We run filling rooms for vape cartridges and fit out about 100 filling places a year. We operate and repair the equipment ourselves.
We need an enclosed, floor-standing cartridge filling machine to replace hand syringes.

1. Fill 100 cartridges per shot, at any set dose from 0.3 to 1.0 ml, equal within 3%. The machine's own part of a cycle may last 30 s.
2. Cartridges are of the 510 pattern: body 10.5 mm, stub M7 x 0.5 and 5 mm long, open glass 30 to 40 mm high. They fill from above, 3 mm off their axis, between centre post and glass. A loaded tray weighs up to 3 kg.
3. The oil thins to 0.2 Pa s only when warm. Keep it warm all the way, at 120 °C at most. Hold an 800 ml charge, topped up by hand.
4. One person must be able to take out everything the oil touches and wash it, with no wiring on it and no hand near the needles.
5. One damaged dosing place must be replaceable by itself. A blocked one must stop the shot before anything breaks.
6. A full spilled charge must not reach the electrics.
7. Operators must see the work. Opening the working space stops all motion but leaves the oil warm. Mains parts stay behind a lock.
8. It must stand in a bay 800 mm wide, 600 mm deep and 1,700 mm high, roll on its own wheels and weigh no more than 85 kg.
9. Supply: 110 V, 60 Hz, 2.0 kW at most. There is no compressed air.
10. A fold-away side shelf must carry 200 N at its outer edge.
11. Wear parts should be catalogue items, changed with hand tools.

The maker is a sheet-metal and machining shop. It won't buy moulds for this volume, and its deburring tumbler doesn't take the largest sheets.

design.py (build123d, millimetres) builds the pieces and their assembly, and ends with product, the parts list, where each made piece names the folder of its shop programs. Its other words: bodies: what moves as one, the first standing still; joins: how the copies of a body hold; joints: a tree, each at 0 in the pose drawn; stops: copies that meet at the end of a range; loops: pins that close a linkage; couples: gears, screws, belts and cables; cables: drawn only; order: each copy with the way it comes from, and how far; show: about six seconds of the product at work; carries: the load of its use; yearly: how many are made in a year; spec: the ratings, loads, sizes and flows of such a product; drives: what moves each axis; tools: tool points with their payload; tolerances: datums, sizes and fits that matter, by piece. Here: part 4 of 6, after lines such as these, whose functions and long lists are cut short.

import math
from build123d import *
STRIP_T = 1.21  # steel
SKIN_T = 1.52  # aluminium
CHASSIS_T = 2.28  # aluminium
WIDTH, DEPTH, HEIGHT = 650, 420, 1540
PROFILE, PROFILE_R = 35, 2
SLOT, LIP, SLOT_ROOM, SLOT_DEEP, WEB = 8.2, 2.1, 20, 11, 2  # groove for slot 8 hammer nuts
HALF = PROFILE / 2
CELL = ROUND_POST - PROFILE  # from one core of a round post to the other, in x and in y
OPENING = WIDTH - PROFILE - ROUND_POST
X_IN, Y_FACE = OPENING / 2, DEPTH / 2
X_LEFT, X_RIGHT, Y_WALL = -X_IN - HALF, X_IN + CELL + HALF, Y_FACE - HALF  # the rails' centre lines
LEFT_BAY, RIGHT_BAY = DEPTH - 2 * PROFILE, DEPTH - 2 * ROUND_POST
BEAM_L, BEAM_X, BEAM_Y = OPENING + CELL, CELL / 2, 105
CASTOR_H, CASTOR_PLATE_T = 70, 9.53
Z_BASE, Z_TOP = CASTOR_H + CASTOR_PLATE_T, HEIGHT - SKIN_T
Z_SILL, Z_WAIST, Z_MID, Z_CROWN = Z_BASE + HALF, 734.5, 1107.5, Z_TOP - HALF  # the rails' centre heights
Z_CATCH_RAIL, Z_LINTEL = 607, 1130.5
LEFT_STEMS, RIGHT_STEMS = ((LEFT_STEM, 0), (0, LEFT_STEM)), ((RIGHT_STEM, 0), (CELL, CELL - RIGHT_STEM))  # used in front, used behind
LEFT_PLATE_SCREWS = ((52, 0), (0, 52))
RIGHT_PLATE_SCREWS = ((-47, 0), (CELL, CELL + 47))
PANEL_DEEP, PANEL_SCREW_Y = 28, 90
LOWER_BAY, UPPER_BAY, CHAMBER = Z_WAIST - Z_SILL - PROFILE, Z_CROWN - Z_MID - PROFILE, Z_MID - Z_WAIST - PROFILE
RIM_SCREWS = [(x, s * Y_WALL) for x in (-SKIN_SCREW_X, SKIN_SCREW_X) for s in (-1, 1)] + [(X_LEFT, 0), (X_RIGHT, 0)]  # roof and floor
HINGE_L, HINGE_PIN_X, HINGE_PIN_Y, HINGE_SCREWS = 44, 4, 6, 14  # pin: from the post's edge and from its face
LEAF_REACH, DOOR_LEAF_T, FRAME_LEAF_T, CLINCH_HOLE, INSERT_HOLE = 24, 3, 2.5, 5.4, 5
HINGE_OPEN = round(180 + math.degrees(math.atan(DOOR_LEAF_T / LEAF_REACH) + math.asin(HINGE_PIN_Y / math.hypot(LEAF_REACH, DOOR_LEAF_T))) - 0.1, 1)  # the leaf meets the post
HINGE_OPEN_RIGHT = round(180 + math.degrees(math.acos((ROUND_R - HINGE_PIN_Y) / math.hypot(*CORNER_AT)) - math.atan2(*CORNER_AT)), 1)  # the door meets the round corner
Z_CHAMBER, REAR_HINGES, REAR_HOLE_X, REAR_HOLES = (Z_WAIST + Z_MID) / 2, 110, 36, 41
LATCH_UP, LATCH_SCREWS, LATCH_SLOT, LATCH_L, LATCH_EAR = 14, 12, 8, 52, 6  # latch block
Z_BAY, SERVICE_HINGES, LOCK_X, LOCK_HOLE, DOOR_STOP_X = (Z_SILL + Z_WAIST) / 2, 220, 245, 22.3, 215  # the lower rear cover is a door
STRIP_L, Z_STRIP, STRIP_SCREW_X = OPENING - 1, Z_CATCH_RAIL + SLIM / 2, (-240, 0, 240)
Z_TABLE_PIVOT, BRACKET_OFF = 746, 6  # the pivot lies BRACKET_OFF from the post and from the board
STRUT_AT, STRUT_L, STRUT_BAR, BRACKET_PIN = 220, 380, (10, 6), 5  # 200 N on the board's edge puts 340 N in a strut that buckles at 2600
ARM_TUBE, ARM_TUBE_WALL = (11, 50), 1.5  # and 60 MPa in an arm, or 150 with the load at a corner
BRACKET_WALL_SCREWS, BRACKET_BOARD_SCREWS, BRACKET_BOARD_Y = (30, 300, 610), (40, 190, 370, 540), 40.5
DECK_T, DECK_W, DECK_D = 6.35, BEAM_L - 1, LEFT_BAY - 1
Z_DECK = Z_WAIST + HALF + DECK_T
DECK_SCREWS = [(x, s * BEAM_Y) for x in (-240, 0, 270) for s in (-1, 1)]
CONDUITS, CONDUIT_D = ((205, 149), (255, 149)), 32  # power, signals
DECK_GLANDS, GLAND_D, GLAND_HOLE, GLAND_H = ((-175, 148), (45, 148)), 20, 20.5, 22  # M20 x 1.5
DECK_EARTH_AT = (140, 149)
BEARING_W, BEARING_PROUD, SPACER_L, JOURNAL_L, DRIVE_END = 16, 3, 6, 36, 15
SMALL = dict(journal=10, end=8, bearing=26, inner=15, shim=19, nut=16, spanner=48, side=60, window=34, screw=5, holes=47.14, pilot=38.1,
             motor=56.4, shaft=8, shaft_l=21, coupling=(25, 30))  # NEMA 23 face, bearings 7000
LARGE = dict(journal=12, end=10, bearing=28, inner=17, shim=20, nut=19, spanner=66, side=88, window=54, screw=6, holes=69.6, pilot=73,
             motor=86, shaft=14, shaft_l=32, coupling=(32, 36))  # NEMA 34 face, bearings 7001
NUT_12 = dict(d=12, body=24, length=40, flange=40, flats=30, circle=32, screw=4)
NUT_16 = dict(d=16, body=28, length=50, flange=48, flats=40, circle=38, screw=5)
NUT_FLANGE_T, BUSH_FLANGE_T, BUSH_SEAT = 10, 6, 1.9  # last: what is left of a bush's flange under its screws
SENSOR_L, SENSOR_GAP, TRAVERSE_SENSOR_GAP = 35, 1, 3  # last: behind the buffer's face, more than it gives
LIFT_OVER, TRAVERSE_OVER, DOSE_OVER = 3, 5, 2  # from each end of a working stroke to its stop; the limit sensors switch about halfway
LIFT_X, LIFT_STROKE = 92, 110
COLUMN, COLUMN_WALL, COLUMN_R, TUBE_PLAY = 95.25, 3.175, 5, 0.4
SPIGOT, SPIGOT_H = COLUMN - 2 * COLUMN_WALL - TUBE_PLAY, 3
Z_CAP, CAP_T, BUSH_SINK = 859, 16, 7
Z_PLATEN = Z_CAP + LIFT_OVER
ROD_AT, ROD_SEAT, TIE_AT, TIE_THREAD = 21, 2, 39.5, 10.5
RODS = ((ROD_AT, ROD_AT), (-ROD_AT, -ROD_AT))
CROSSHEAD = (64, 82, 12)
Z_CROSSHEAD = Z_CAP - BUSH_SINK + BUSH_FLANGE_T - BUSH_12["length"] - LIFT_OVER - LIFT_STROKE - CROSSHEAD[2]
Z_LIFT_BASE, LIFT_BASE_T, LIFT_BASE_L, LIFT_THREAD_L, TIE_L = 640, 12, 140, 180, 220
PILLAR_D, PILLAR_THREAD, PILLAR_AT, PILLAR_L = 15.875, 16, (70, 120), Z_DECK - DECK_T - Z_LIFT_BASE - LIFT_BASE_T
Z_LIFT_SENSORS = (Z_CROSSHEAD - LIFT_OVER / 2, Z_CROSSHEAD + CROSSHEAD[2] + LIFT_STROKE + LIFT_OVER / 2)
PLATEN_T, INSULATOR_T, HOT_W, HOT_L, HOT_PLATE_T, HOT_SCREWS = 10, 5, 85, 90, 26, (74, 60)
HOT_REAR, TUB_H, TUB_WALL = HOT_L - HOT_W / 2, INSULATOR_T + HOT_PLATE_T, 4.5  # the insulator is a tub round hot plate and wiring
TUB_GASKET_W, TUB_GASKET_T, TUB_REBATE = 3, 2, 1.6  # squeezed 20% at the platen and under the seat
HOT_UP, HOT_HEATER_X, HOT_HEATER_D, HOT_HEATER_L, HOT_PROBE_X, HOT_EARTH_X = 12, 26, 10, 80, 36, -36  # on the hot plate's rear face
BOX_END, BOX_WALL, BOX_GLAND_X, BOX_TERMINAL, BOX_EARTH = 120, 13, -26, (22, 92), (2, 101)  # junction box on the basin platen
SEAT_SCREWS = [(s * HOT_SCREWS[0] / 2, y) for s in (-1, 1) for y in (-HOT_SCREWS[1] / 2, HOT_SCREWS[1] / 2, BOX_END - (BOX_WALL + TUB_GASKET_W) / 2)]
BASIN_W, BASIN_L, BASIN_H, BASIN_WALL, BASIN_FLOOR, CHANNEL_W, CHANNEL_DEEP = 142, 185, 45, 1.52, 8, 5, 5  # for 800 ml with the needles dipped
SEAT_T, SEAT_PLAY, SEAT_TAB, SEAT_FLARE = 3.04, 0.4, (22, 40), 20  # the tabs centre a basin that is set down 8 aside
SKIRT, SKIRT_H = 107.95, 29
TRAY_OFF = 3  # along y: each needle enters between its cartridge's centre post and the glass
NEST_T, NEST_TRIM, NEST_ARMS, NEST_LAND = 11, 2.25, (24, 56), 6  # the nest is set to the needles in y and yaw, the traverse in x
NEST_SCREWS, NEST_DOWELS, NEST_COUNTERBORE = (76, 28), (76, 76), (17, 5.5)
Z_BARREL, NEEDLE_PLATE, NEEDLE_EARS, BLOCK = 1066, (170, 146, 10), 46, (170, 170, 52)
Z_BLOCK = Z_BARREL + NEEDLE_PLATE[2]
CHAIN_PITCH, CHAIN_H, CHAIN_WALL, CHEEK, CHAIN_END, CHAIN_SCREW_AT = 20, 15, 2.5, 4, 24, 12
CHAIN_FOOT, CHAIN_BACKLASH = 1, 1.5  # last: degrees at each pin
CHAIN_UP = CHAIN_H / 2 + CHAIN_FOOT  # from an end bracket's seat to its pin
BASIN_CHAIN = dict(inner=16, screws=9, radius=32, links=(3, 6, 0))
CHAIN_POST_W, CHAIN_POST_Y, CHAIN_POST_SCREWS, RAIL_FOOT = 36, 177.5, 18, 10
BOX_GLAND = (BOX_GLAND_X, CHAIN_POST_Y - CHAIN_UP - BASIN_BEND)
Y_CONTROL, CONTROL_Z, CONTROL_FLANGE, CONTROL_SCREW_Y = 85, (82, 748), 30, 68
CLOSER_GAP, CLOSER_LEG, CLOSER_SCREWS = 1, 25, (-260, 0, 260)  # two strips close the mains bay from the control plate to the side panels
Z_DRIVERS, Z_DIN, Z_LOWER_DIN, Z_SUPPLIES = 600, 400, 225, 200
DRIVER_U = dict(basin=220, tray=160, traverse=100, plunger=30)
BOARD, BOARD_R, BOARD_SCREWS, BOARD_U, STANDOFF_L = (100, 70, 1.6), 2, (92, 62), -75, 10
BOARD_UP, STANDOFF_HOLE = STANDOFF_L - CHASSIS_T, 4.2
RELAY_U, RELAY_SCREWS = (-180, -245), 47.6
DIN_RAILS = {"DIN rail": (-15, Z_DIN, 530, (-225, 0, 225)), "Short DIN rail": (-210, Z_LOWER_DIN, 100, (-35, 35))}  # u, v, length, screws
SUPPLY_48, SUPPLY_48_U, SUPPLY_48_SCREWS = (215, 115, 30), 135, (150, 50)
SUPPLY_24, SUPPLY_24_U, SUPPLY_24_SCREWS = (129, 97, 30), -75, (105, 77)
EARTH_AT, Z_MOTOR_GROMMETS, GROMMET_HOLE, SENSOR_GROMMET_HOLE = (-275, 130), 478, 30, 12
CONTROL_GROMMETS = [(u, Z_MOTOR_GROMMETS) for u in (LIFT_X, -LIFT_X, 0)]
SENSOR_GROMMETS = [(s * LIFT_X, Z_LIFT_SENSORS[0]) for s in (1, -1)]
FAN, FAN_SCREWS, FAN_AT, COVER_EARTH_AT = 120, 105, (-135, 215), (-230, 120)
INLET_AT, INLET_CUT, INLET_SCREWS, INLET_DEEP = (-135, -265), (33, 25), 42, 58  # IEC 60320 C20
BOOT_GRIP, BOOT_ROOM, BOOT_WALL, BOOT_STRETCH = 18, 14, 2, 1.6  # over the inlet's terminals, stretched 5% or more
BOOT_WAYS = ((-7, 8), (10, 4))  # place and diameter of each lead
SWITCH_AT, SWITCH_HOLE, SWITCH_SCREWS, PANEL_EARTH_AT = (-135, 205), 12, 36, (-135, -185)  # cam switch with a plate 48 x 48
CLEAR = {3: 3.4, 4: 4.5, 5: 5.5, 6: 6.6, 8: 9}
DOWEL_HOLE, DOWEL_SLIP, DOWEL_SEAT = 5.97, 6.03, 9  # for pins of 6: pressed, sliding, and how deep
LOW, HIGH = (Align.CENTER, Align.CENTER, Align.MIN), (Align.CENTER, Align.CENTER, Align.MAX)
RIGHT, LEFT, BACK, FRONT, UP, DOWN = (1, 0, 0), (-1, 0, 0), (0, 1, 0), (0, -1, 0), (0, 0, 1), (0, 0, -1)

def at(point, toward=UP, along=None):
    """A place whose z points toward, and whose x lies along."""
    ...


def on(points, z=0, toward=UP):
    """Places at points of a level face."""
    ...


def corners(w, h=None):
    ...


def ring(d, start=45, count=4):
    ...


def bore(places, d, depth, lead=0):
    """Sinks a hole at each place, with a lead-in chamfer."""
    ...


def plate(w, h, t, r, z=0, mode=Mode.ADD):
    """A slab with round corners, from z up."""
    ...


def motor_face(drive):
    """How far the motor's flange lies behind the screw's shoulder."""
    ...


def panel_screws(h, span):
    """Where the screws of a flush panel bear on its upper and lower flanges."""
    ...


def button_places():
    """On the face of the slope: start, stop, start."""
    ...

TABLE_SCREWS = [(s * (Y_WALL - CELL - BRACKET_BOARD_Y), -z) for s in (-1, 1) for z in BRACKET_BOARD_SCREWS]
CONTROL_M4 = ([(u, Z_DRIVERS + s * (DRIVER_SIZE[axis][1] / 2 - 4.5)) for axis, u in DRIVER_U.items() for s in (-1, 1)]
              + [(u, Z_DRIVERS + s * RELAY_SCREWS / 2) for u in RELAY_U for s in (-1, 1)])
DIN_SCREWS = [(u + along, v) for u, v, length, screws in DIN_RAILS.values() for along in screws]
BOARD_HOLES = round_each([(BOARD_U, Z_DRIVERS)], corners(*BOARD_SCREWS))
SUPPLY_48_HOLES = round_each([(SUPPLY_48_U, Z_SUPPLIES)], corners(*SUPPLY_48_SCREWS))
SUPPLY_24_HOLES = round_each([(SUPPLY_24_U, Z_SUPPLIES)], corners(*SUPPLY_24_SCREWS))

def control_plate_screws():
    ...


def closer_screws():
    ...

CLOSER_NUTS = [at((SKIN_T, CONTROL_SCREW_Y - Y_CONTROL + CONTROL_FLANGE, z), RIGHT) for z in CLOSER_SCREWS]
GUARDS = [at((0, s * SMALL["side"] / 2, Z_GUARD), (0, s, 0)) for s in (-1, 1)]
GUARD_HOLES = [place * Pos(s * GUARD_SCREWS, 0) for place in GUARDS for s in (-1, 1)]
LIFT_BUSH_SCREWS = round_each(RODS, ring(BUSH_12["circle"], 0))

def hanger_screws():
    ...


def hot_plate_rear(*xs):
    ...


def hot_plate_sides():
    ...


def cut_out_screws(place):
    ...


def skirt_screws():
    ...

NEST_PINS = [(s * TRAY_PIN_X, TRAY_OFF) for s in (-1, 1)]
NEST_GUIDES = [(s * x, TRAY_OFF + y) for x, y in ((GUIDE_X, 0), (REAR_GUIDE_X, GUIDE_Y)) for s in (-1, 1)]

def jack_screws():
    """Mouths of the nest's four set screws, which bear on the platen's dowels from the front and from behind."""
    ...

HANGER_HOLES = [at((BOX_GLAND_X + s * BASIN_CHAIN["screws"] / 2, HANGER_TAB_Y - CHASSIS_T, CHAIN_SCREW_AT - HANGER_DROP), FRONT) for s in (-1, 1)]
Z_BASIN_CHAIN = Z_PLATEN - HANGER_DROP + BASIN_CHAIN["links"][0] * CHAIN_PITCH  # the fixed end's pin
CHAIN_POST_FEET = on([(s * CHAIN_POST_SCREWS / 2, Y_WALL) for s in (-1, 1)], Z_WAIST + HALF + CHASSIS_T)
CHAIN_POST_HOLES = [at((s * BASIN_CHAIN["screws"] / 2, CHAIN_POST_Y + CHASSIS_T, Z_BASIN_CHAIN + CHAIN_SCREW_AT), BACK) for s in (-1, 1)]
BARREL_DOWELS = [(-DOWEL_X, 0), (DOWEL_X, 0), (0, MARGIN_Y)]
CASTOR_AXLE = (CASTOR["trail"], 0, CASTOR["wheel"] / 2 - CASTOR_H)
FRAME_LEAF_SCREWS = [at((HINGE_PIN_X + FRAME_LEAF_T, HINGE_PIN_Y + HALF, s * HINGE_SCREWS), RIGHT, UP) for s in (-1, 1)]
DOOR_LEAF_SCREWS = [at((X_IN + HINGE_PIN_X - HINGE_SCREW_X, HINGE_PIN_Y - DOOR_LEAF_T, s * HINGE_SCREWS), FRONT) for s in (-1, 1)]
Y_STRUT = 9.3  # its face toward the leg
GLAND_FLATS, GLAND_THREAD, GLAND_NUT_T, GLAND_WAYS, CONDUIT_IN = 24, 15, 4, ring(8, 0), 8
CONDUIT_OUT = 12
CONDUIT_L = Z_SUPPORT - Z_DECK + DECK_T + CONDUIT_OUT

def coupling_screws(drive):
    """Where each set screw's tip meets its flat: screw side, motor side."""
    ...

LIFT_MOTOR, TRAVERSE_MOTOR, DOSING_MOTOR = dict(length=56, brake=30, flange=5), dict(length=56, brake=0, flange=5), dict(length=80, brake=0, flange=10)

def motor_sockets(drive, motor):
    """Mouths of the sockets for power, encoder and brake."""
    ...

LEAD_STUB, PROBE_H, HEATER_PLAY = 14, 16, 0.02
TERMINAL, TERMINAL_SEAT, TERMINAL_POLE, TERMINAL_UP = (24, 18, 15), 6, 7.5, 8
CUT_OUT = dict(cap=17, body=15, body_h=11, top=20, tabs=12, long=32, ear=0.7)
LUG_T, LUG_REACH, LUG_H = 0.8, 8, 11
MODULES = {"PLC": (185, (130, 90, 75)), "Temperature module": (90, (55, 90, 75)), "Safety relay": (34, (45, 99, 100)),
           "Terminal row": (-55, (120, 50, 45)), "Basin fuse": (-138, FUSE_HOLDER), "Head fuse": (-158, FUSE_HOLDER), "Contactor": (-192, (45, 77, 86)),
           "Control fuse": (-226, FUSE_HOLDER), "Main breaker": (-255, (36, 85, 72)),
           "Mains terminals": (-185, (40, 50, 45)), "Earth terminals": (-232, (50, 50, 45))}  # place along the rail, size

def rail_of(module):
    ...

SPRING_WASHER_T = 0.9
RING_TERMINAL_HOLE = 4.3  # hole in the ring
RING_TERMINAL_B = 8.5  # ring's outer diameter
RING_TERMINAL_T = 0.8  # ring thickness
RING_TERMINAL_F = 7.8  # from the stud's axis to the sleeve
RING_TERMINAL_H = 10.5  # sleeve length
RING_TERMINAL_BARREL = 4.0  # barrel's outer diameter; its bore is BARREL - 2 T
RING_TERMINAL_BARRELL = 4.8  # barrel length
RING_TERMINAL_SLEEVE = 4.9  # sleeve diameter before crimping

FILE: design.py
def make_ring_terminal_terminal():
    with BuildPart() as terminal:
        with BuildSketch():
            Circle(RING_TERMINAL_B / 2)
            with Locations((RING_TERMINAL_F / 2 - 0.1, 0)):
                Rectangle(RING_TERMINAL_F - 0.2, 0.85 * RING_TERMINAL_BARREL)  # the neck, which runs into the barrel
            Circle(RING_TERMINAL_HOLE / 2, mode=Mode.SUBTRACT)
        extrude(amount=RING_TERMINAL_T)
        with BuildSketch(Plane.YZ.offset(RING_TERMINAL_F - 0.8)):
            with Locations((0, RING_TERMINAL_BARREL / 2)):
                Circle(RING_TERMINAL_BARREL / 2)
                Circle(RING_TERMINAL_BARREL / 2 - RING_TERMINAL_T, mode=Mode.SUBTRACT)
        extrude(amount=RING_TERMINAL_BARRELL)
    return terminal.part


def make_ring_terminal_sleeve():
    with BuildPart() as sleeve:
        with BuildSketch(Plane.YZ.offset(RING_TERMINAL_F)):
            with Locations((0, RING_TERMINAL_BARREL / 2)):
                Circle(RING_TERMINAL_SLEEVE / 2)
                Circle(RING_TERMINAL_BARREL / 2 + 0.03, mode=Mode.SUBTRACT)
        extrude(amount=RING_TERMINAL_H)
        fillet(sleeve.edges().filter_by(GeomType.CIRCLE).group_by(Axis.X)[-1].sort_by(SortBy.RADIUS)[-1], 0.2)
    return sleeve.part


def make_mains_inlet():
    with BuildPart() as inlet:
        plate(INLET_SCREWS + 10, 32, 3, 5)
        plate(INLET_CUT[0] - 0.4, INLET_CUT[1] - 0.4, INLET_DEEP, 2, -INLET_DEEP)
        plate(29, 21, 20, 3, -17, Mode.SUBTRACT)
        with Locations((-6.5, -4, -17), (6.5, -4, -17), (0, 4, -17)):
            Box(5, 2, 15, align=LOW)
        bore(on([(-INLET_SCREWS / 2, 0), (INLET_SCREWS / 2, 0)], 3), CLEAR[3], 3)
    return inlet.part


def make_inlet_boot():
    """Stretched over the inlet's rear end, whose terminals stay live with the main switch off."""
    w, h = (side - 0.4 - BOOT_STRETCH for side in INLET_CUT)
    end = -INLET_DEEP - BOOT_ROOM
    with BuildPart() as boot:
        plate(w + 2 * BOOT_WALL, h + 2 * BOOT_WALL, BOOT_GRIP + BOOT_ROOM + BOOT_WALL, 2 + BOOT_WALL, end - BOOT_WALL)
        plate(w, h, BOOT_GRIP + BOOT_ROOM, 2, end, Mode.SUBTRACT)
        for x, d in BOOT_WAYS:
            bore(on([(x, 0)], end), d, BOOT_WALL)
    return boot.part


SWITCH_BODY, SWITCH_PLATE, SWITCH_SHAFT, KNOB_COLLAR = (46, 46, 48), (48, 48, 4), 5, (16, 2)


def make_main_switch_housing():
    """Lies behind the panel."""
    with BuildPart() as housing:
        plate(*SWITCH_BODY, 4, -SKIN_T - SWITCH_BODY[2])
        bore(on(corners(SWITCH_SCREWS), -SKIN_T), 4, 9)
        with Locations((0, 0, -SKIN_T)):
            Box(SWITCH_SHAFT + 0.1, SWITCH_SHAFT + 0.1, 12, align=HIGH, mode=Mode.SUBTRACT)
    return housing.part


def make_main_switch_plate():
    with BuildPart() as front:
        plate(*SWITCH_PLATE, 3)
        bore(on(corners(SWITCH_SCREWS), SWITCH_PLATE[2]), CLEAR[4], SWITCH_PLATE[2])
        bore(on([(0, 0)], SWITCH_PLATE[2]), SWITCH_HOLE + 0.1, SWITCH_PLATE[2])
        bore([at((0, 0, 0), DOWN)], KNOB_COLLAR[0] + 0.2, KNOB_COLLAR[1] + 0.05)
    return front.part


def make_main_switch_knob():
    with BuildPart() as knob:
        with Locations((0, 0, SWITCH_PLATE[2])):
            Cylinder(18, 8, align=LOW)
            Box(10, 34, 24, align=LOW)
            Cylinder(SWITCH_HOLE / 2, SWITCH_PLATE[2], align=HIGH)
        Cylinder(KNOB_COLLAR[0] / 2, KNOB_COLLAR[1], align=LOW)
        Box(SWITCH_SHAFT, SWITCH_SHAFT, 12, align=HIGH)
        bore([at((5, 8, SWITCH_PLATE[2] + 16), RIGHT)], 7, 10)  # for a padlock
    return knob.part


FAN_T, FAN_HUB, FAN_FILTER_T, FAN_GUARD_T = 25, 42, 4, 1.6


def make_fan_frame():
    with BuildPart() as frame:
        plate(FAN, FAN, FAN_T, 6)
        bore([at((0, 0, FAN_T))], FAN - 4.4, FAN_T)
        with Locations((0, 0, FAN_T)):
            Cylinder(FAN_HUB / 2, 3, align=HIGH)
            Box(FAN, 5, 3, align=HIGH)
            Box(5, FAN, 3, align=HIGH)
            Cylinder(4, FAN_T - 4, align=HIGH)
        bore(on(corners(FAN_SCREWS), FAN_T), 4.3, FAN_T)
    return frame.part


def make_fan_rotor():
    with BuildPart() as rotor:
        with Locations((0, 0, 11.5)):
            Cylinder(FAN_HUB / 2, 19)
            with PolarLocations(FAN / 2 - 24, 7):
                Box(38, 24, 1.5, rotation=(40, 0, 0))
        bore([at((0, 0, FAN_T))], 8.1, FAN_T - 3.8)
    return rotor.part


def make_fan_guard():
    with BuildPart() as guard:
        with BuildSketch():
            for r in range(FAN // 2 - 2, 8, -8):
                Circle(r)
                Circle(r - FAN_GUARD_T, mode=Mode.SUBTRACT)
            for angle in (45, -45):
                Rectangle(FAN_SCREWS * math.sqrt(2), 2 * FAN_GUARD_T, rotation=angle)
            with Locations(*corners(FAN_SCREWS)):
                Circle(4.5)
                Circle(CLEAR[4] / 2, mode=Mode.SUBTRACT)
        extrude(amount=FAN_GUARD_T)
    return guard.part


def make_fan_filter():
    with BuildPart() as guard:
        plate(FAN, FAN, FAN_FILTER_T, 6)
        with GridLocations(48, 8.5, 2, 11):
            Box(44, 6, FAN_FILTER_T, align=LOW, mode=Mode.SUBTRACT)
        bore(on(corners(FAN_SCREWS), FAN_FILTER_T), CLEAR[4], FAN_FILTER_T)
    return guard.part


# ---------------------------------------------------------------- where each copy goes, and in which order

PLACES, BODIES, JOINS, JOINTS, STOPS, LOOPS, COUPLES, DRIVES = {}, {"frame": []}, [], [], [], [], [], []


def xyz(v):
    return [round(c, 4) + 0.0 for c in Vector(v)]


def way(place, local=UP):
    return xyz((place * Pos(local)).position - place.position)


def copy(piece, place, body="frame"):
    """Enters a copy, and gives its name."""
    PLACES.setdefault(piece, []).append(place)
    name = f"{piece}-{len(PLACES[piece])}"
    BODIES.setdefault(body, []).append(name)
    return name

class Bench:
    """Steps of assembly. What is built on a bench of its own goes in as a group."""

    def __init__(self, name=None):
        self.name, self.steps = name, []

    def put(self, names, side=None, travel=0, **more):
        self.steps.append({"put": names, **({"from": xyz(side), "travel": travel} if side else {}), **more})
        return names

    def fit(self, piece, places, travel, body="frame", side=UP):
        """Each copy comes from that side of its own place."""
        names, by_way = [copy(piece, p, body) for p in places], {}
        for name, place in zip(names, places):
            by_way.setdefault(tuple(way(place, side)), []).append(name)
        for direction, some in by_way.items():
            self.put(some, direction if self.steps else None, travel)
        return names

    def one(self, piece, place, travel=0, body="frame", side=UP):
        return self.fit(piece, [place], travel, body, side)[0]

    def screws(self, kind, d, length, places, body="frame"):
        return self.fit(f"{kind} screw M{d}x{length}", places, length + 5, body)

    def hammer_nuts(self, d, places, grip):
        """Under screws that clamp a thickness of grip; the groove runs along each place's x."""
        for place in (p * Pos(0, 0, -grip - LIP) for p in places):
            self.put([copy(f"Hammer nut M{d}", place)], way(place), 15, turn={"at": xyz(place.position), "axis": way(place), "angle": 90})

    def take(self, bench, side, travel, **more):
        self.steps.append({"group": bench.name, "steps": bench.steps})
        self.put(["@" + bench.name], side if len(self.steps) > 1 else None, travel, **more)


def within(frame, places, z=0):
    return [frame * p * Pos(0, 0, z) for p in places]


def turned(places, angle=90):
    return [p * Rot(0, 0, angle) for p in places]


def join(how, names, other):
    JOINS.extend([name, other, how] for name in names)


def hinge(name, moves, place, axis=UP, base="frame", **more):
    JOINTS.append({"name": name, "type": "hinge", "on": base, "moves": moves, "at": xyz(place.position), "axis": way(place, axis), **more})


def slide(name, place, toward, travel, base, **more):
    JOINTS.append({"name": name, "type": "slide", "on": base, "moves": name, "at": xyz(place.position), "axis": xyz(toward), "range": [0, travel], **more})


line = Bench()


def lower(bench, z):
    line.take(bench, UP, HEIGHT - z + 50)


# Frame: each rail takes its two end screws, whose heads slide down the posts' grooves

def end_screws(bench, place, length):
    bench.screws("Button", 8, 20, [place * at((0, 0, s * (length / 2 + LIP)), (0, 0, s)) for s in (-1, 1)])


def rail_bench(piece, length, place):
    bench = Bench(f"{piece.lower()} {len(PLACES.get(piece, ())) + 1}")
    bench.one(piece, place)
    end_screws(bench, place, length)
    return bench


def cross_rails(z, *ys):
    for y in ys:
        lower(rail_bench("Cross rail", OPENING, at((0, y, z), RIGHT)), z)


def side_rails(z, panel_screws=()):
    for piece, x, bay in (("Left rail", X_LEFT, LEFT_BAY), ("Right rail", X_RIGHT, RIGHT_BAY)):
        bench = rail_bench(piece, bay, at((x, 0, z), BACK))
        bench.hammer_nuts(4, [p for p in panel_screws if p.position.X * x > 0], SKIN_T)
        lower(bench, z)


def beam_frame(name, z, gaskets):
    """Two side rails with two beams between them; gaskets: 1 if the panes stand on them, -1 if under them."""
    bench, sides = Bench(name), (("Left", X_LEFT, LEFT_BAY), ("Right", X_RIGHT, RIGHT_BAY))
    for side, x, bay in sides:
        bench.put([copy(f"{side} beam rail", at((x, 0, z), BACK))], (x, 0, 0) if bench.steps else None, 50)
    for s in (-1, 1):
        bench.take(rail_bench("Beam", BEAM_L, at((BEAM_X, s * BEAM_Y, z), RIGHT)), (0, s, 0), 120)
    for side, x, bay in sides:
        end_screws(bench, at((x, 0, z), BACK), bay)
        bench.one(f"{side} pane gasket", at((x, 0, z + gaskets * (HALF - SLOT_DEEP)), (0, -gaskets, 0)), 40, side=BACK)
    return bench


SQUARE_POSTS = [Pos(X_LEFT, s * Y_WALL, Z_BASE) for s in (-1, 1)]
ROUND_POSTS = [Pos(X_IN + HALF, -Y_WALL, Z_BASE), Pos(X_RIGHT, Y_WALL - CELL, Z_BASE) * Rot(0, 0, 90)]
posts = line.put([copy(piece, place) for piece, place in zip(("Left front post", "Left rear post", "Right front post", "Right rear post"), SQUARE_POSTS + ROUND_POSTS)])
cross_rails(Z_SILL, -Y_WALL, Y_WALL)
side_rails(Z_SILL)

for name, corner, trail in (("front left", SQUARE_POSTS[0], 175), ("rear left", SQUARE_POSTS[1] * Rot(0, 0, -90), -150),
                            ("front right", ROUND_POSTS[0], 60), ("rear right", ROUND_POSTS[1], -105)):
    left, foot = "left" in name, corner * Pos(0, 0, -CASTOR_PLATE_T)
    in_rails = on(LEFT_PLATE_SCREWS if left else RIGHT_PLATE_SCREWS, 0, DOWN)
    in_rails = within(foot, [in_rails[0], in_rails[1] * Rot(0, 0, 90)])
    line.hammer_nuts(6, in_rails, CASTOR_PLATE_T)
    line.one("Left castor plate" if left else "Right castor plate", foot, 30, side=DOWN)
    line.screws("Sunk", 6, 16, in_rails)
    line.screws("Sunk", 8, 25, within(foot, on([(0, 0)] if left else [(0, 0), (CELL, CELL)], 0, DOWN)))
    stem, kind = Pos((foot * Pos((LEFT_STEMS if left else RIGHT_STEMS)["rear" in name])).position) * Rot(0, 0, trail), "Castor" if left else "Brake castor"
    line.put([copy(f"{kind} head", stem), copy(f"{kind} fork", stem, f"{name} fork"), copy(f"{kind} wheel", stem, f"{name} wheel")], DOWN, 30)
    hinge(f"{name} swivel", f"{name} fork", stem)
    hinge(f"{name} wheel", f"{name} wheel", stem * Pos(CASTOR_AXLE), BACK, f"{name} fork")


def rim_screws(z, toward):
    return [at((x, y, z), toward, RIGHT if y else BACK) for x, y in RIM_SCREWS]


floor_screws = rim_screws(Z_BASE - SKIN_T, DOWN)
line.hammer_nuts(4, floor_screws, SKIN_T)
line.one("Floor", Pos(0, 0, Z_BASE - SKIN_T), 100, side=DOWN)
line.screws("Button", 4, 8, floor_screws)

# Side table
TABLE_PIVOT = Pos(X_RIGHT + HALF + BRACKET_OFF, 0, Z_TABLE_PIVOT)
for end, hand in (("Front", 1), ("Rear", -1)):
    pivot, strut = TABLE_PIVOT * Pos(0, -hand * (Y_WALL - CELL), 0), f"{end.lower()} strut"
    wall_screws = [pivot * at((2.5 - BRACKET_OFF, 0, -z), RIGHT, UP) for z in BRACKET_WALL_SCREWS]
    line.hammer_nuts(6, wall_screws, 2.5)
    line.put([copy(f"{end} bracket leg", pivot), copy(f"{end} bracket strut", pivot, strut), copy(f"{end} bracket arm", pivot, "table")], RIGHT, 40)
    line.screws("Button", 6, 10, wall_screws)
    hinge(strut, strut, pivot * Pos(0, hand * (Y_STRUT + STRUT_BAR[1] / 2), -STRUT_AT), FRONT, "table")
    LOOPS.append({"between": ["frame", strut], "type": "slot", "at": xyz((pivot * Pos(0, hand * 7.5, -STRUT_AT - STRUT_L)).position), "axis": xyz(FRONT), "along": xyz(UP)})
board = TABLE_PIVOT * at((BRACKET_OFF, 0, 0), LEFT, FRONT)
line.one("Table board", board, 40, "table", DOWN)
line.fit("Wood screw 4x20", within(board, on(TABLE_SCREWS, ARM_TUBE[0])), 25, "table")
hinge("table", "table", TABLE_PIVOT, FRONT, range=[0, 90], holds_by=["Front bracket strut-1", "Front bracket leg-1"])  # the struts' locks are not drawn
STOPS.append({"joint": "table", "at": 0, "between": ["Front bracket arm-1", "Right front post-1"]})
STOPS.append({"joint": "table", "at": 90, "between": ["Front bracket strut-1", "Front bracket leg-1"]})


def side_panel_frames(low, high):
    return [at((X_LEFT - HALF, 0, (low + high) / 2), LEFT, FRONT), at((X_RIGHT + HALF, 0, (low + high) / 2), RIGHT, BACK)]


def side_panels(level, low, high, fitted=None):
    """Sets them on the lower rails, the left one with what is fitted to it; gives the screws that go into the upper rails."""
    above = []
    for side, frame in zip(("Left", "Right"), side_panel_frames(low, high)):
        screws = within(frame, panel_screws(high - low - PROFILE, PANEL_SCREW_Y), SKIN_T)
        line.hammer_nuts(4, screws[::2], SKIN_T)
        if fitted and side == "Left":
            lower(fitted, low)
        else:
            line.put([copy(f"{side} {level} panel", frame)], UP, HEIGHT - low)
        line.screws("Button", 4, 8, screws[::2])
        above += screws[1::2]
    return above


def screws_under_rail(places):
    """They are brought in from above, between the rails."""
    for p in places:
        line.put([copy("Button screw M4x8", p)], path=[[0, 0, -15], [-math.copysign(60, p.position.X), math.copysign(50, p.position.Y), 0], [0, 0, 120]])


# Control plate, loaded on a bench

def earth_stud(bench, place, t, turns, body="frame"):
    """A screw locked in a sheet of thickness t, then a ring for each turn under a second nut. Gives the places where the wires leave."""
    bench.one("Earth stud", place * at((0, 0, -t), DOWN), 20, body)
    wires = []
    for rings in ((), turns):
        for turn in rings:
            lug = place * Rot(0, 0, turn)
            bench.put([copy("Ring terminal", lug, body), copy("Ring terminal sleeve", lug, body)], way(place), 20)
            wires.append(lug * at((RING_TERMINAL_F + RING_TERMINAL_BARRELL - 0.8, 0, RING_TERMINAL_BARREL / 2), RIGHT))
            place = place * Pos(0, 0, RING_TERMINAL_T)
        bench.one("Spring washer M4", place, 20, body)
        bench.one("Nut M4", place * Pos(0, 0, SPRING_WASHER_T), 20, body)
        place = place * Pos(0, 0, SPRING_WASHER_T + 3.2)
    return wires


CONTROL = at((0, Y_CONTROL, 0), BACK, LEFT)
rack = Bench("control plate")
rack.one("Control plate", CONTROL)
join("press", rack.fit("Clinch nut M4", within(CONTROL, on(CONTROL_M4 + DIN_SCREWS, -CHASSIS_T, DOWN)), 15), "Control plate-1")
join("press", rack.fit("Standoff", within(CONTROL, on(BOARD_HOLES, -CHASSIS_T)), 15, side=DOWN), "Control plate-1")
for axis, u in DRIVER_U.items():
    rack.one("Dosing driver" if axis == "plunger" else "Stepper driver", CONTROL * Pos(u, Z_DRIVERS), 20)
rack.fit("Heater relay", [CONTROL * Pos(u, Z_DRIVERS) for u in RELAY_U], 20)
rack.screws("Button", 4, 8, within(CONTROL, on(CONTROL_M4, 3)))
rack.one("Motor supply", CONTROL * Pos(SUPPLY_48_U, Z_SUPPLIES), 20)
rack.screws("Button", 4, 6, within(CONTROL, on(SUPPLY_48_HOLES, -CHASSIS_T, DOWN)))
rack.one("Control supply", CONTROL * Pos(SUPPLY_24_U, Z_SUPPLIES), 20)
rack.screws("Button", 3, 6, within(CONTROL, on(SUPPLY_24_HOLES, -CHASSIS_T, DOWN)))
for name, (u, v, length, screws) in DIN_RAILS.items():
    rack.one(name, CONTROL * Pos(u, v), 20)
rack.screws("Button", 4, 6, within(CONTROL, on(DIN_SCREWS, 1)))
for name, (u, size) in MODULES.items():
    join("snap", [rack.one(name, CONTROL * Pos(u, DIN_RAILS[rail_of(name)][1]), 20)], f"{rail_of(name)}-1")
rack.one("Interface board", CONTROL * Pos(BOARD_U, Z_DRIVERS, BOARD_UP), 20)
rack.screws("Button", 3, 6, within(CONTROL, on(BOARD_HOLES, BOARD_UP + BOARD[2])))
MAIN_EARTH = earth_stud(rack, CONTROL * Pos(EARTH_AT), CHASSIS_T, (0, -90, 90))
join("snap", rack.fit("Grommet", within(CONTROL, on(CONTROL_GROMMETS)), 15), "Control plate-1")
join("snap", rack.fit("Sensor grommet", within(CONTROL, on(SENSOR_GROMMETS)), 15), "Control plate-1")

# The lower side panels; the left one takes the mains inlet and the main switch
LEFT_PANEL, panel = side_panel_frames(Z_SILL, Z_WAIST)[0], Bench("left lower panel")
INLET, MAIN_SWITCH = LEFT_PANEL * Pos(INLET_AT), LEFT_PANEL * Pos(SWITCH_AT)
panel.one("Left lower panel", LEFT_PANEL)
PANEL_EARTH = earth_stud(panel, LEFT_PANEL * at((*PANEL_EARTH_AT, -SKIN_T), DOWN), SKIN_T, (-90,))
panel.one("Mains inlet", INLET, INLET_DEEP + 5)
inlet_screws = [(s * INLET_SCREWS / 2, 0) for s in (-1, 1)]
panel.screws("Button", 3, 10, within(INLET, on(inlet_screws, 3)))
panel.fit("Nylon nut M3", within(INLET, on(inlet_screws, -SKIN_T, DOWN)), INLET_DEEP)
join("press", [panel.one("Inlet boot", INLET, BOOT_GRIP + 5, side=DOWN)], "Mains inlet-1")
panel.one("Main switch housing", MAIN_SWITCH, 30, side=DOWN)
panel.put([copy("Main switch plate", MAIN_SWITCH), copy("Main switch knob", MAIN_SWITCH)], LEFT, 20)
panel.screws("Button", 4, 12, within(MAIN_SWITCH, on(corners(SWITCH_SCREWS), SWITCH_PLATE[2])))
lower_panel_screws = side_panels("lower", Z_SILL, Z_WAIST, panel)
rack_screws = turned(within(CONTROL, control_plate_screws(), CHASSIS_T))
line.hammer_nuts(4, rack_screws[::2], CHASSIS_T)
lower(rack, CONTROL_Z[0])
line.screws("Button", 4, 8, rack_screws[::2])
for x, turn in ((X_LEFT + HALF, 180), (X_RIGHT - HALF, 0)):
    place, bench = Pos(x, Y_CONTROL - CONTROL_FLANGE, Z_BAY) * Rot(0, turn, 0), Bench(f"closing strip {len(PLACES.get('Closing strip', ())) + 1}")
    closer = bench.one("Closing strip", place)
    join("press", bench.fit("Clinch nut M4", within(place, CLOSER_NUTS), 15), closer)
    line.take(bench, None, 0, path=[[0, -2 * CLOSER_LEG, 0], [-math.copysign(2 * PROFILE, x), 0, 0], [0, -2 * Y_FACE, 0]])
line.screws("Button", 4, 8, within(CONTROL, closer_screws(), CHASSIS_T))


# Catch rail, button strip, waist rails and rear frame
lower(rail_bench("Catch rail", OPENING, at((0, -Y_WALL, Z_CATCH_RAIL), RIGHT)), Z_CATCH_RAIL)
STRIP = Pos(0, -Y_FACE, Z_STRIP)
strip = Bench("button strip")
strip.one("Button strip", STRIP)
BUTTONS = within(STRIP, button_places())
for place, kind in zip(BUTTONS, ("Start", "Stop", "Start")):
    strip.put([copy(f"{kind} barrel", place), copy(f"{kind} button", place)], way(place), 30)
    strip.one("Button nut", place * at((0, 0, -STRIP_T), DOWN), 25)
    join("clamp", [strip.one("Contact block", place, 15, side=DOWN)], f"{kind} barrel-{len(PLACES[kind + ' barrel'])}")
lower(strip, Z_STRIP)
strip_screws = [at((x, PROFILE - Y_FACE + STRIP_T, Z_WAIST), BACK) for x in STRIP_SCREW_X]
waist = rail_bench("Cross rail", OPENING, at((0, -Y_WALL, Z_WAIST), RIGHT))
waist.hammer_nuts(4, strip_screws, STRIP_T)
lower(waist, Z_WAIST)
line.screws("Button", 4, 8, strip_screws)

waist = beam_frame("waist frame", Z_WAIST, 1)
waist.hammer_nuts(4, lower_panel_screws, SKIN_T)
waist.hammer_nuts(4, rack_screws[1::2], CHASSIS_T)
lower(waist, Z_WAIST)
screws_under_rail(lower_panel_screws)
line.screws("Button", 4, 8, rack_screws[1::2])

rear = rail_bench("Mullion", CHAMBER, Pos(0, Y_WALL, Z_CHAMBER))
for z in (Z_WAIST, Z_MID):
    place = at((0, Y_WALL, z), RIGHT, UP)
    rear.put([copy("Mullion rail", place)], RIGHT, X_IN + 40)
    end_screws(rear, place, OPENING)
lower(rear, Z_WAIST)


# Doors: each is drawn as the front left one, and turned to its place

DOOR_AJAR = 15


def door(name, piece, side, face=None):
    bench, face = Bench(name), face or side * at((0, -Y_FACE, 0), FRONT)
    return bench, face, bench.one(piece, face, body=name)


def hang(bench, leaf, side, heights, t, held_by, shut=None, **more):
    """Screws two hinges to the post, swings a door of thickness t in behind their leaves, and screws it to them."""
    name, pins = bench.name, [side * Pos(-X_IN - HINGE_PIN_X, -Y_FACE - HINGE_PIN_Y, z) for z in heights]
    post_screws, door_screws = ([pin * p for pin in pins for p in holes] for holes in (FRAME_LEAF_SCREWS, DOOR_LEAF_SCREWS))
    nuts = [p * at((0, 0, -DOOR_LEAF_T - t), DOWN) for p in door_screws]
    join("press", bench.fit("Clinch nut M4" if t == SKIN_T else "Insert M4", nuts, 15, name), leaf)  # nuts are clinched, inserts melted in
    line.hammer_nuts(4, post_screws, FRAME_LEAF_T)
    for pin in pins:
        door_leaf = line.put([copy("Hinge door leaf", pin, name), copy("Hinge frame leaf", pin)], way(pin, FRONT), 40)[0]
    line.fit("Sunk screw M4x10", post_screws, 2 * LEAF_REACH)
    ajar = pins[0] * Pos(LEAF_REACH + 1, HINGE_PIN_Y) * Rot(0, 0, -DOOR_AJAR)
    line.steps.append({"group": name, "steps": bench.steps})
    line.put(["@" + name], turn={"at": xyz(ajar.position), "axis": way(ajar, DOWN), "angle": DOOR_AJAR},
             path=[xyz(Vector(way(ajar, RIGHT)) * LEAF_REACH), xyz(Vector(way(side, FRONT)) * 60)])
    line.fit("Hinge screw", door_screws, 15, name)
    right = pin.position.X > 0
    wide, post = HINGE_OPEN_RIGHT if right else HINGE_OPEN, posts[2 * right + (pin.position.Y > 0)]
    hinge(name, name, pins[0], DOWN, range=[0, wide], holds_by=held_by, **more)  # a push latch's 2 mm of overtravel is left out
    STOPS.extend({"joint": name, "at": angle, "between": pair} for angle, pair in ((0, shut or held_by), (wide, [leaf if right else door_leaf, post])))


# The lower rear cover swings open with its fan, once its lock is turned with a key
DOOR_STOP = at((DOOR_STOP_X, Y_WALL, Z_WAIST - HALF), DOWN)
line.hammer_nuts(4, [DOOR_STOP * Pos(0, 0, LATCH_EAR)], LATCH_EAR)
line.one("Door stop", DOOR_STOP, 20)
line.one("Cap screw M4x12", DOOR_STOP * Pos(0, 0, LATCH_EAR), 30)
side = Pos(0, 0, Z_BAY) * Rot(180, 0, 0)
bench, face, leaf = door("service door", "Lower rear cover", side)
FAN_PLACE, LOCK = face * at((*FAN_AT, -SKIN_T), DOWN), face * Pos(LOCK_X, 0)
bench.put([copy("Fan frame", FAN_PLACE, bench.name), copy("Fan rotor", FAN_PLACE, "fan")], FRONT, 10)
bench.one("Fan filter", face * Pos(FAN_AT), 10, bench.name)
bench.one("Fan guard", FAN_PLACE * Pos(0, 0, FAN_T), 10, bench.name)
bench.screws("Button", 4, 40, within(FAN_PLACE, on(corners(FAN_SCREWS), -SKIN_T - FAN_FILTER_T, DOWN)), bench.name)
bench.fit("Nylon nut M4", within(FAN_PLACE, on(corners(FAN_SCREWS), FAN_T + FAN_GUARD_T)), 15, bench.name)
COVER_EARTH = earth_stud(bench, face * at((*COVER_EARTH_AT, -SKIN_T), DOWN), SKIN_T, (90,), bench.name)
bench.one("Lock barrel", LOCK, 20, bench.name)
bench.one("Button nut", LOCK * at((0, 0, -SKIN_T), DOWN), 20, bench.name)
hang(bench, leaf, side, (-SERVICE_HINGES, SERVICE_HINGES), SKIN_T, ["Lock tongue-1", posts[3]], [leaf, "Door stop-1"], after={"service lock": 90})
line.put([copy("Lock tongue", LOCK, "service lock")], turn={"at": xyz(LOCK.position), "axis": way(LOCK), "angle": 90}, path=[[0, -22, 0], [0, 0, 230], [0, -30, 0], [0, 0, 900]])
hinge("service lock", "service lock", LOCK, base=bench.name, holds_by=["Lock tongue-1", "Lock barrel-1"])  # its quarter-turn stops and its spring washer are left out
hinge("fan", "fan", FAN_PLACE, base=bench.name)


# Screw drives. Each has its frame at the screw's shoulder, and its turning parts are the body "<axis> screw"

SCREW_DRIVES = {"Lift": (SMALL, NUT_12, LIFT_MOTOR, 4), "Traverse": (SMALL, NUT_12, TRAVERSE_MOTOR, 10), "Dosing": (LARGE, NUT_16, DOSING_MOTOR, 5)}  # last: lead
MOTOR_SOCKETS = {}


class ScrewDrive:
    def __init__(self, axis, kind, frame, base, mover):
        self.axis, self.kind, self.frame, self.base, self.mover, self.rotor = axis, kind, frame, base, mover, f"{axis} screw"
        self.drive, self.nut, self.motor, self.lead = SCREW_DRIVES[kind]
        self.size = "Dosing" if self.drive is LARGE else "Drive"

    def housing(self, piece, place, t, screw_l):
        """The bracket and the plate that clamp the bearings between them."""
        bench, d = Bench(f"{self.axis} bearings"), self.drive["screw"]
        bench.one("Dosing bracket" if self.drive is LARGE else "Motor bracket", self.frame, body=self.base)
        bench.put([copy(f"{self.size} bearings outer", self.frame, self.base), copy(f"{self.size} bearings inner", self.frame, self.rotor)], way(self.frame), 25)
        bench.one(f"{self.size} shim", self.frame, 10, self.base)
        bench.put([copy(piece, place, self.base)], way(self.frame), 15)
        bench.screws("Cap", d, screw_l, within(self.frame, on(corners(self.drive["holes"]), t - BEARING_PROUD - d - 0.5)), self.base)
        return bench

    def spindle(self, bench, seat, screw_l=20, tail=None):
        """The ball screw with its nut, whose flange meets the seat. A tail bearing is pressed on first, by its inner ring, with the screw's drive end on the anvil."""
        self.pair = [copy(f"{self.kind} ball nut", seat, self.mover), copy(f"{self.kind} ball screw", self.frame, self.rotor)]
        if tail:
            press = Bench(f"{self.axis} spindle")
            press.put(self.pair)
            rings = press.put([copy("Tail bearing inner", tail, self.rotor), copy("Tail bearing outer", tail, self.base)], way(tail), 20)
            join("press", rings[:1], self.pair[1])
            bench.take(press, way(seat, DOWN), 300)
        else:
            bench.put(self.pair, way(seat, DOWN), 300)
        bench.screws("Cap", self.nut["screw"], screw_l, within(seat, on(ring(self.nut["circle"]), -NUT_FLANGE_T, DOWN)), self.mover)

    def motor_end(self, bench):
        back, d = way(self.frame, DOWN), self.drive["screw"]
        bench.one("Dosing spacer" if self.drive is LARGE else "Bearing spacer", self.frame * at((0, 0, -BEARING_W), DOWN), 80, self.rotor)
        bench.one(f"Bearing nut M{self.drive['journal']}", self.frame * at((0, 0, -BEARING_W - SPACER_L), DOWN), 75, self.rotor)  # the spindle is held by its flat
        bench.put([copy(f"{self.size} coupling", self.frame, self.rotor)], back, 60)
        face = self.frame * Pos(0, 0, -motor_face(self.drive))
        self.unit = bench.put([copy(f"{self.kind} motor", face, self.base), copy(f"{self.kind} rotor", face, self.rotor)], back, 45)
        bench.screws("Cap", d, 20 if d == 6 else 16, within(face, on(corners(self.drive["holes"]), -self.motor["flange"], DOWN)), self.base)
        bench.screws("Set", 4, 8, within(self.frame, coupling_screws(self.drive), 8), self.rotor)
        MOTOR_SOCKETS[self.axis] = within(face, motor_sockets(self.drive, self.motor))

    def joint(self, toward, stroke, over, ends, **rating):
        limits = [-over, stroke + over]
        JOINTS.append({"name": self.axis, "type": "slide", "on": self.base, "moves": self.mover, "at": xyz(self.frame.position), "axis": xyz(toward), "range": limits})
        JOINTS.append({"name": self.rotor, "type": "hinge", "on": self.base, "moves": self.rotor, "at": xyz(self.frame.position), "axis": xyz(toward)})
        STOPS.extend({"joint": self.axis, "at": end, "between": pair} for end, pair in zip(limits, ends))
        COUPLES.append({"follows": self.rotor, "drive": self.axis, "ratio": -360 / self.lead, "between": self.pair[::-1], "unit": True})
        DRIVES.append({"joint": self.axis, "by": self.unit, **rating})


SENSOR_ENDS = {}


def sensors(bench, axis, walls, reach, body="frame", piece="Proximity sensor"):
    """Screwed in until their faces lie reach behind the wall, then locked."""
    bench.fit(piece, [p * Pos(0, 0, -reach) for p in walls], reach + 5, body)
    bench.fit("Lock nut M8", walls, SENSOR_L, body)
    SENSOR_ENDS[axis] = [p * Pos(0, 0, SENSOR_L - reach) for p in walls]


def lift(name, x):
    """An electric cylinder, hung under the deck; gives the frame of its platen."""
    axis, bench, here = f"{name} lift", Bench(f"{name} crosshead"), Pos(x, 0, 0)
    unit = ScrewDrive(axis, "Lift", Pos(x, 0, Z_LIFT_BASE + BEARING_PROUD), "frame", name)
    crosshead = bench.one("Crosshead", Pos(x, 0, Z_CROSSHEAD), body=name)
    bench.fit("Lift rod", within(here, on(RODS, Z_CROSSHEAD + CROSSHEAD[2] - ROD_SEAT)), 10, name)
    bench.screws("Cap", 6, 20, within(here, on(RODS, Z_CROSSHEAD, DOWN)), name)
    unit.spindle(bench, Pos(x, 0, Z_CROSSHEAD) * Rot(0, 0, -45))
    cylinder = unit.housing("Lift base", Pos(x, 0, Z_LIFT_BASE), LIFT_BASE_T + SPIGOT_H, 20)
    cylinder.take(bench, UP, 80)
    unit.motor_end(cylinder)
    column = cylinder.one("Column", Pos(x, 0, Z_LIFT_BASE + LIFT_BASE_T), 220)
    top = Bench(f"{name} cap")
    cap = top.one("Column cap", Pos(x, 0, Z_CAP))
    top.fit("Tie rod", within(here, on(corners(2 * TIE_AT), Z_CAP - CAP_T + TIE_THREAD - 1.5)), 15, side=DOWN)
    seats = within(here, on(RODS, Z_CAP - BUSH_SINK, DOWN))
    bush = top.fit("Lift bush", seats, 60, side=DOWN)[0]
    top.screws("Cap", 4, 10, within(here, on(LIFT_BUSH_SCREWS, Z_CAP - BUSH_SINK + BUSH_SEAT)))
    cylinder.take(top, UP, 240)
    cylinder.fit("Washer M5", within(here, on(corners(2 * TIE_AT), Z_LIFT_BASE, DOWN)), 15)
    cylinder.fit("Nut M5", within(here, on(corners(2 * TIE_AT), Z_LIFT_BASE - 1, DOWN)), 15)
    cylinder.fit("Pillar", within(here, on(corners(*PILLAR_AT), Z_LIFT_BASE + LIFT_BASE_T)), 220)
    cylinder.screws("Cap", 6, 25, within(here, on(corners(*PILLAR_AT), Z_LIFT_BASE, DOWN)))
    cylinder.fit("Coupling guard", within(unit.frame, GUARDS), 50)
    cylinder.screws("Button", 4, 8, within(unit.frame, GUARD_HOLES, SKIN_T))
    deck.take(cylinder, DOWN, 150)
    deck.screws("Sunk", 6, 16, within(here, on(corners(*PILLAR_AT), Z_DECK)))
    join("press", [deck.one("Deck pad", Pos(x, 0, Z_DECK), 130)], column)  # stretched over the column
    sensors(deck, axis, [at((x, COLUMN / 2, z), BACK) for z in Z_LIFT_SENSORS], (COLUMN - CROSSHEAD[1]) / 2 - SENSOR_GAP)
    platen = deck.one(f"{name.title()} platen", Pos(x, 0, Z_PLATEN), 10, name)
    deck.screws("Sunk", 6, 16, within(here, on(RODS, Z_PLATEN + PLATEN_T)), name)
    unit.joint(UP, LIFT_STROKE, LIFT_OVER, ([platen, cap], [crosshead, bush]), rated=500, peak=800, speed=50, brake=True)
    return Pos(x, 0, Z_PLATEN)


def earth_lug(bench, place, body):
    """Gives the lug's mouth."""
    bench.one("Earth lug", place, 15, body)
    bench.one("Spring washer M4", place * Pos(0, 0, LUG_T), 15, body)
    bench.screws("Cap", 4, 10, [place * Pos(0, 0, LUG_T + SPRING_WASHER_T)], body)
    return place * Pos(LUG_REACH, 0, LUG_H)


def heat(bench, piece, length, heaters, set_screws, screw_l, probe, cut_out, earth, body):
    """Fits a hot block with its heaters, probe, cut-out and earth lug. Gives the lug's mouth."""
    bench.fit(piece, heaters, length + 15, body)
    bench.fit(f"Set screw M4x{screw_l}", set_screws, 25, body)
    bench.one("Probe", probe, 15, body)
    bench.one("Cut-out", cut_out, 15, body)
    bench.screws("Cap", 3, 6, cut_out_screws(cut_out * Pos(0, 0, CUT_OUT["ear"])), body)
    return earth_lug(bench, earth, body)


def terminal(bench, place, body):
    bench.one("Heater terminal", place, 20, body)
    bench.screws("Cap", 3, 12, [place * Pos(0, 0, TERMINAL_SEAT)], body)


def gland(bench, place, t, body="frame"):
    bench.one("Cable gland", place, GLAND_THREAD + 5, body)
    bench.one("Gland nut", place * at((0, 0, -t), DOWN), 15, body)


CHAINS = {}


def cable_chain(bench, name, chain, pin, mover):
    """Lays a chain from its fixed end's pin."""
    first, bend, last = chain["links"]
    most = 2 * math.degrees(math.asin(CHAIN_PITCH / 2 / chain["radius"]))
    headings = [0] * first + [(k + 0.5) * 180 / bend for k in range(bend)] + [180] * last
    fixed, base, links = pin * Pos(-CHAIN_PITCH, 0), "frame", []
    names = [copy(f"{name} chain fixed end", fixed)]
    for k, (before, heading) in enumerate(zip([0] + headings, headings)):
        link, body, turn = pin * Rot(0, 0, heading - before), f"{name.lower()} link {k + 1}", heading - before
        names.append(copy(f"{name} chain link", link, body))
        hinge(body, body, link, base=base, range=[-CHAIN_BACKLASH - turn, round(most - turn, 1)], limp=True)  # the links' own stops are left out
        links.append((body, link * Pos(CHAIN_PITCH / 2, 0)))
        pin, base = link * Pos(CHAIN_PITCH, 0), body
    moving = pin * Rot(0, 0, 180 - headings[-1])
    for part in names + [copy(f"{name} chain moving end", moving, mover)]:  # each is sprung open over the pegs of the one before
        bench.put([part], **({"in_place": "opened"} if bench.steps else {}))
    LOOPS.append({"between": [base, mover], "at": xyz(moving.position), "axis": way(moving)})
    CHAINS[name.lower()] = (fixed * Pos(CHAIN_PITCH, 0), links, moving, mover)


# Deck with both lifts
deck = Bench("deck")
deck.one("Deck", Pos(0, 0, Z_DECK))
DECK_EARTH = earth_stud(deck, at((*DECK_EARTH_AT, Z_DECK - DECK_T), DOWN), DECK_T, (0,))
BASIN_PLATEN, TRAY_PLATEN = lift("basin", -LIFT_X), lift("tray", LIFT_X)

BOX = BASIN_PLATEN * Pos(0, 0, PLATEN_T)
HOT_PLATE, BASIN_TERMINAL = BOX * Pos(0, 0, INSULATOR_T), BOX * Pos(BOX_TERMINAL) * Rot(0, 0, 90)
terminal(deck, BASIN_TERMINAL, "basin")
gland(deck, BASIN_PLATEN * at((*BOX_GLAND, 0), DOWN), PLATEN_T, "basin")
PLATEN_EARTH = earth_lug(deck, BOX * Pos(BOX_EARTH) * Rot(0, 0, 180), "basin")
box = Bench("insulator")
box.one("Insulator", BOX, body="basin")
box.one("Box gasket", BOX * at((0, 0, TUB_REBATE), DOWN, LEFT), 10, "basin")
box.one("Box gasket", BOX * Pos(0, 0, TUB_H - TUB_REBATE), 10, "basin")
deck.take(box, UP, 25)
hot = Bench("hot plate")
hot.one("Hot plate", HOT_PLATE, body="basin")
*BASIN_HEATERS, BASIN_PROBE, BASIN_CUT_OUT, earth = within(HOT_PLATE, hot_plate_rear(-HOT_HEATER_X, HOT_HEATER_X, HOT_PROBE_X, 0, HOT_EARTH_X))
BASIN_EARTH = heat(hot, "Basin heater", HOT_HEATER_L, BASIN_HEATERS, within(HOT_PLATE, hot_plate_sides(), HOT_HEATER_X + HOT_HEATER_D / 2 - HEATER_PLAY + 8 - HOT_W / 2), 8,
                   BASIN_PROBE, BASIN_CUT_OUT, earth * Rot(0, 0, -90), "basin")
deck.take(hot, UP, TUB_H)
SEAT = HOT_PLATE * Pos(0, 0, HOT_PLATE_T)
deck.one("Basin seat", SEAT, 15, "basin")

deck.fit("Sealing screw", within(SEAT, on(SEAT_SCREWS, SEAT_T)), 45, "basin")
BASIN, tub = SEAT * Pos(0, 0, SEAT_T), Bench("basin")
tub.one("Basin", BASIN, body="basin")
walls = [tub.one("Basin wall", BASIN * Pos(0, 0, BASIN_FLOOR) * Rot(0, 0, angle), 10, "basin") for angle in (0, 180)]
join("weld", walls, "Basin-1")
join("weld", walls[:1], walls[1])
deck.take(tub, UP, 30)
join("rests", ["Basin-1"], "Basin seat-1")

NEST = TRAY_PLATEN * Pos(0, 0, PLATEN_T)
join("press", deck.fit("Dowel 6x16", within(NEST, on(corners(*NEST_DOWELS), 2 - DOWEL_SEAT)), 15, "tray"), "Tray platen-1")
deck.one("Skirt", TRAY_PLATEN, 60, "tray")
deck.screws("Button", 4, 10, within(TRAY_PLATEN, skirt_screws()), "tray")
nest = Bench("tray nest")
nest.one("Tray nest", NEST, body="tray")
for piece, spots in (("Tray pin", NEST_PINS), ("Tray guide", NEST_GUIDES)):
    join("press", nest.fit(piece, within(NEST, on(spots, NEST_T)), 15, "tray"), "Tray nest-1")
deck.take(nest, UP, 15)
deck.screws("Set", 4, 12, within(NEST, jack_screws(), (NEST_DOWELS[1] - SKIRT) / 2 + 3 + 12), "tray")
clamps = within(NEST, on(corners(*NEST_SCREWS), NEST_T - NEST_COUNTERBORE[1]))
deck.fit("Large washer M4", clamps, 15, "tray")
deck.screws("Cap", 4, 16, [p * Pos(0, 0, 1) for p in clamps], "tray")
TRAY = NEST * Pos(0, TRAY_OFF, NEST_T)
join("rests", [deck.one("Cartridge tray", TRAY, 35, "tray")], "Tray nest-1")
join("rests", [deck.one("Drip pan", Pos(0, 0, Z_DECK), 200, side=FRONT)], "Deck-1")
for place in on(DECK_GLANDS, Z_DECK):
    gland(deck, place, DECK_T)
deck.fit("Conduit", on(CONDUITS, Z_DECK - DECK_T - CONDUIT_OUT), 40)
deck.fit("Conduit nut", on(CONDUITS, Z_DECK - DECK_T, DOWN), 20)
deck.fit("Conduit nut", on(CONDUITS, Z_DECK), CONDUIT_L)
join("glue", [deck.one("Deck rim", Pos(0, 0, Z_DECK), CONDUIT_L)], "Deck-1")
line.hammer_nuts(6, on(DECK_SCREWS, Z_DECK), DECK_T)
lower(deck, MOTOR_SOCKETS["basin lift"][0].position.Z)
line.screws("Sunk", 6, 16, on(DECK_SCREWS, Z_DECK))

# The basin's chain hangs behind its column
loop, CHAIN_POST = Bench("basin chain"), Pos(BOX_GLAND_X - LIFT_X, 0, 0)
cable_chain(loop, "Basin", BASIN_CHAIN, CHAIN_POST * at((0, CHAIN_POST_Y - CHAIN_UP, Z_BASIN_CHAIN), LEFT, DOWN), "basin")
loop.one("Chain hanger", BASIN_PLATEN, 20, "basin", FRONT)
loop.screws("Button", 3, 5, within(BASIN_PLATEN, HANGER_HOLES), "basin")
loop.one("Chain post", CHAIN_POST, 20, side=BACK)
loop.screws("Button", 3, 5, within(CHAIN_POST, CHAIN_POST_HOLES))
line.hammer_nuts(4, within(CHAIN_POST, CHAIN_POST_FEET), CHASSIS_T)
line.take(loop, LEFT, 25)
line.screws("Button", 4, 8, within(CHAIN_POST, CHAIN_POST_FEET))
line.screws("Button", 4, 10, within(BASIN_PLATEN, hanger_screws(), CHASSIS_T), "basin")

for piece, x in (("Left pane", X_LEFT), ("Right pane", X_RIGHT)):
    line.put([copy(piece, at((x, 0, Z_CHAMBER), RIGHT))], UP, HEIGHT - Z_WAIST)
lower(beam_frame("gantry frame", Z_MID, -1), Z_MID)

HEAD = Pos(-LIFT_X, 0, 0)
BLOCK_AT = HEAD * Pos(0, 0, Z_BLOCK)
head = Bench("head")
head.one("Barrel block", BLOCK_AT, body="head")
join("press", head.fit("Dowel 6x40", within(BLOCK_AT, on(BARREL_DOWELS, BLOCK[2] - DOWEL_SEAT)), 15, "head"), "Barrel block-1")
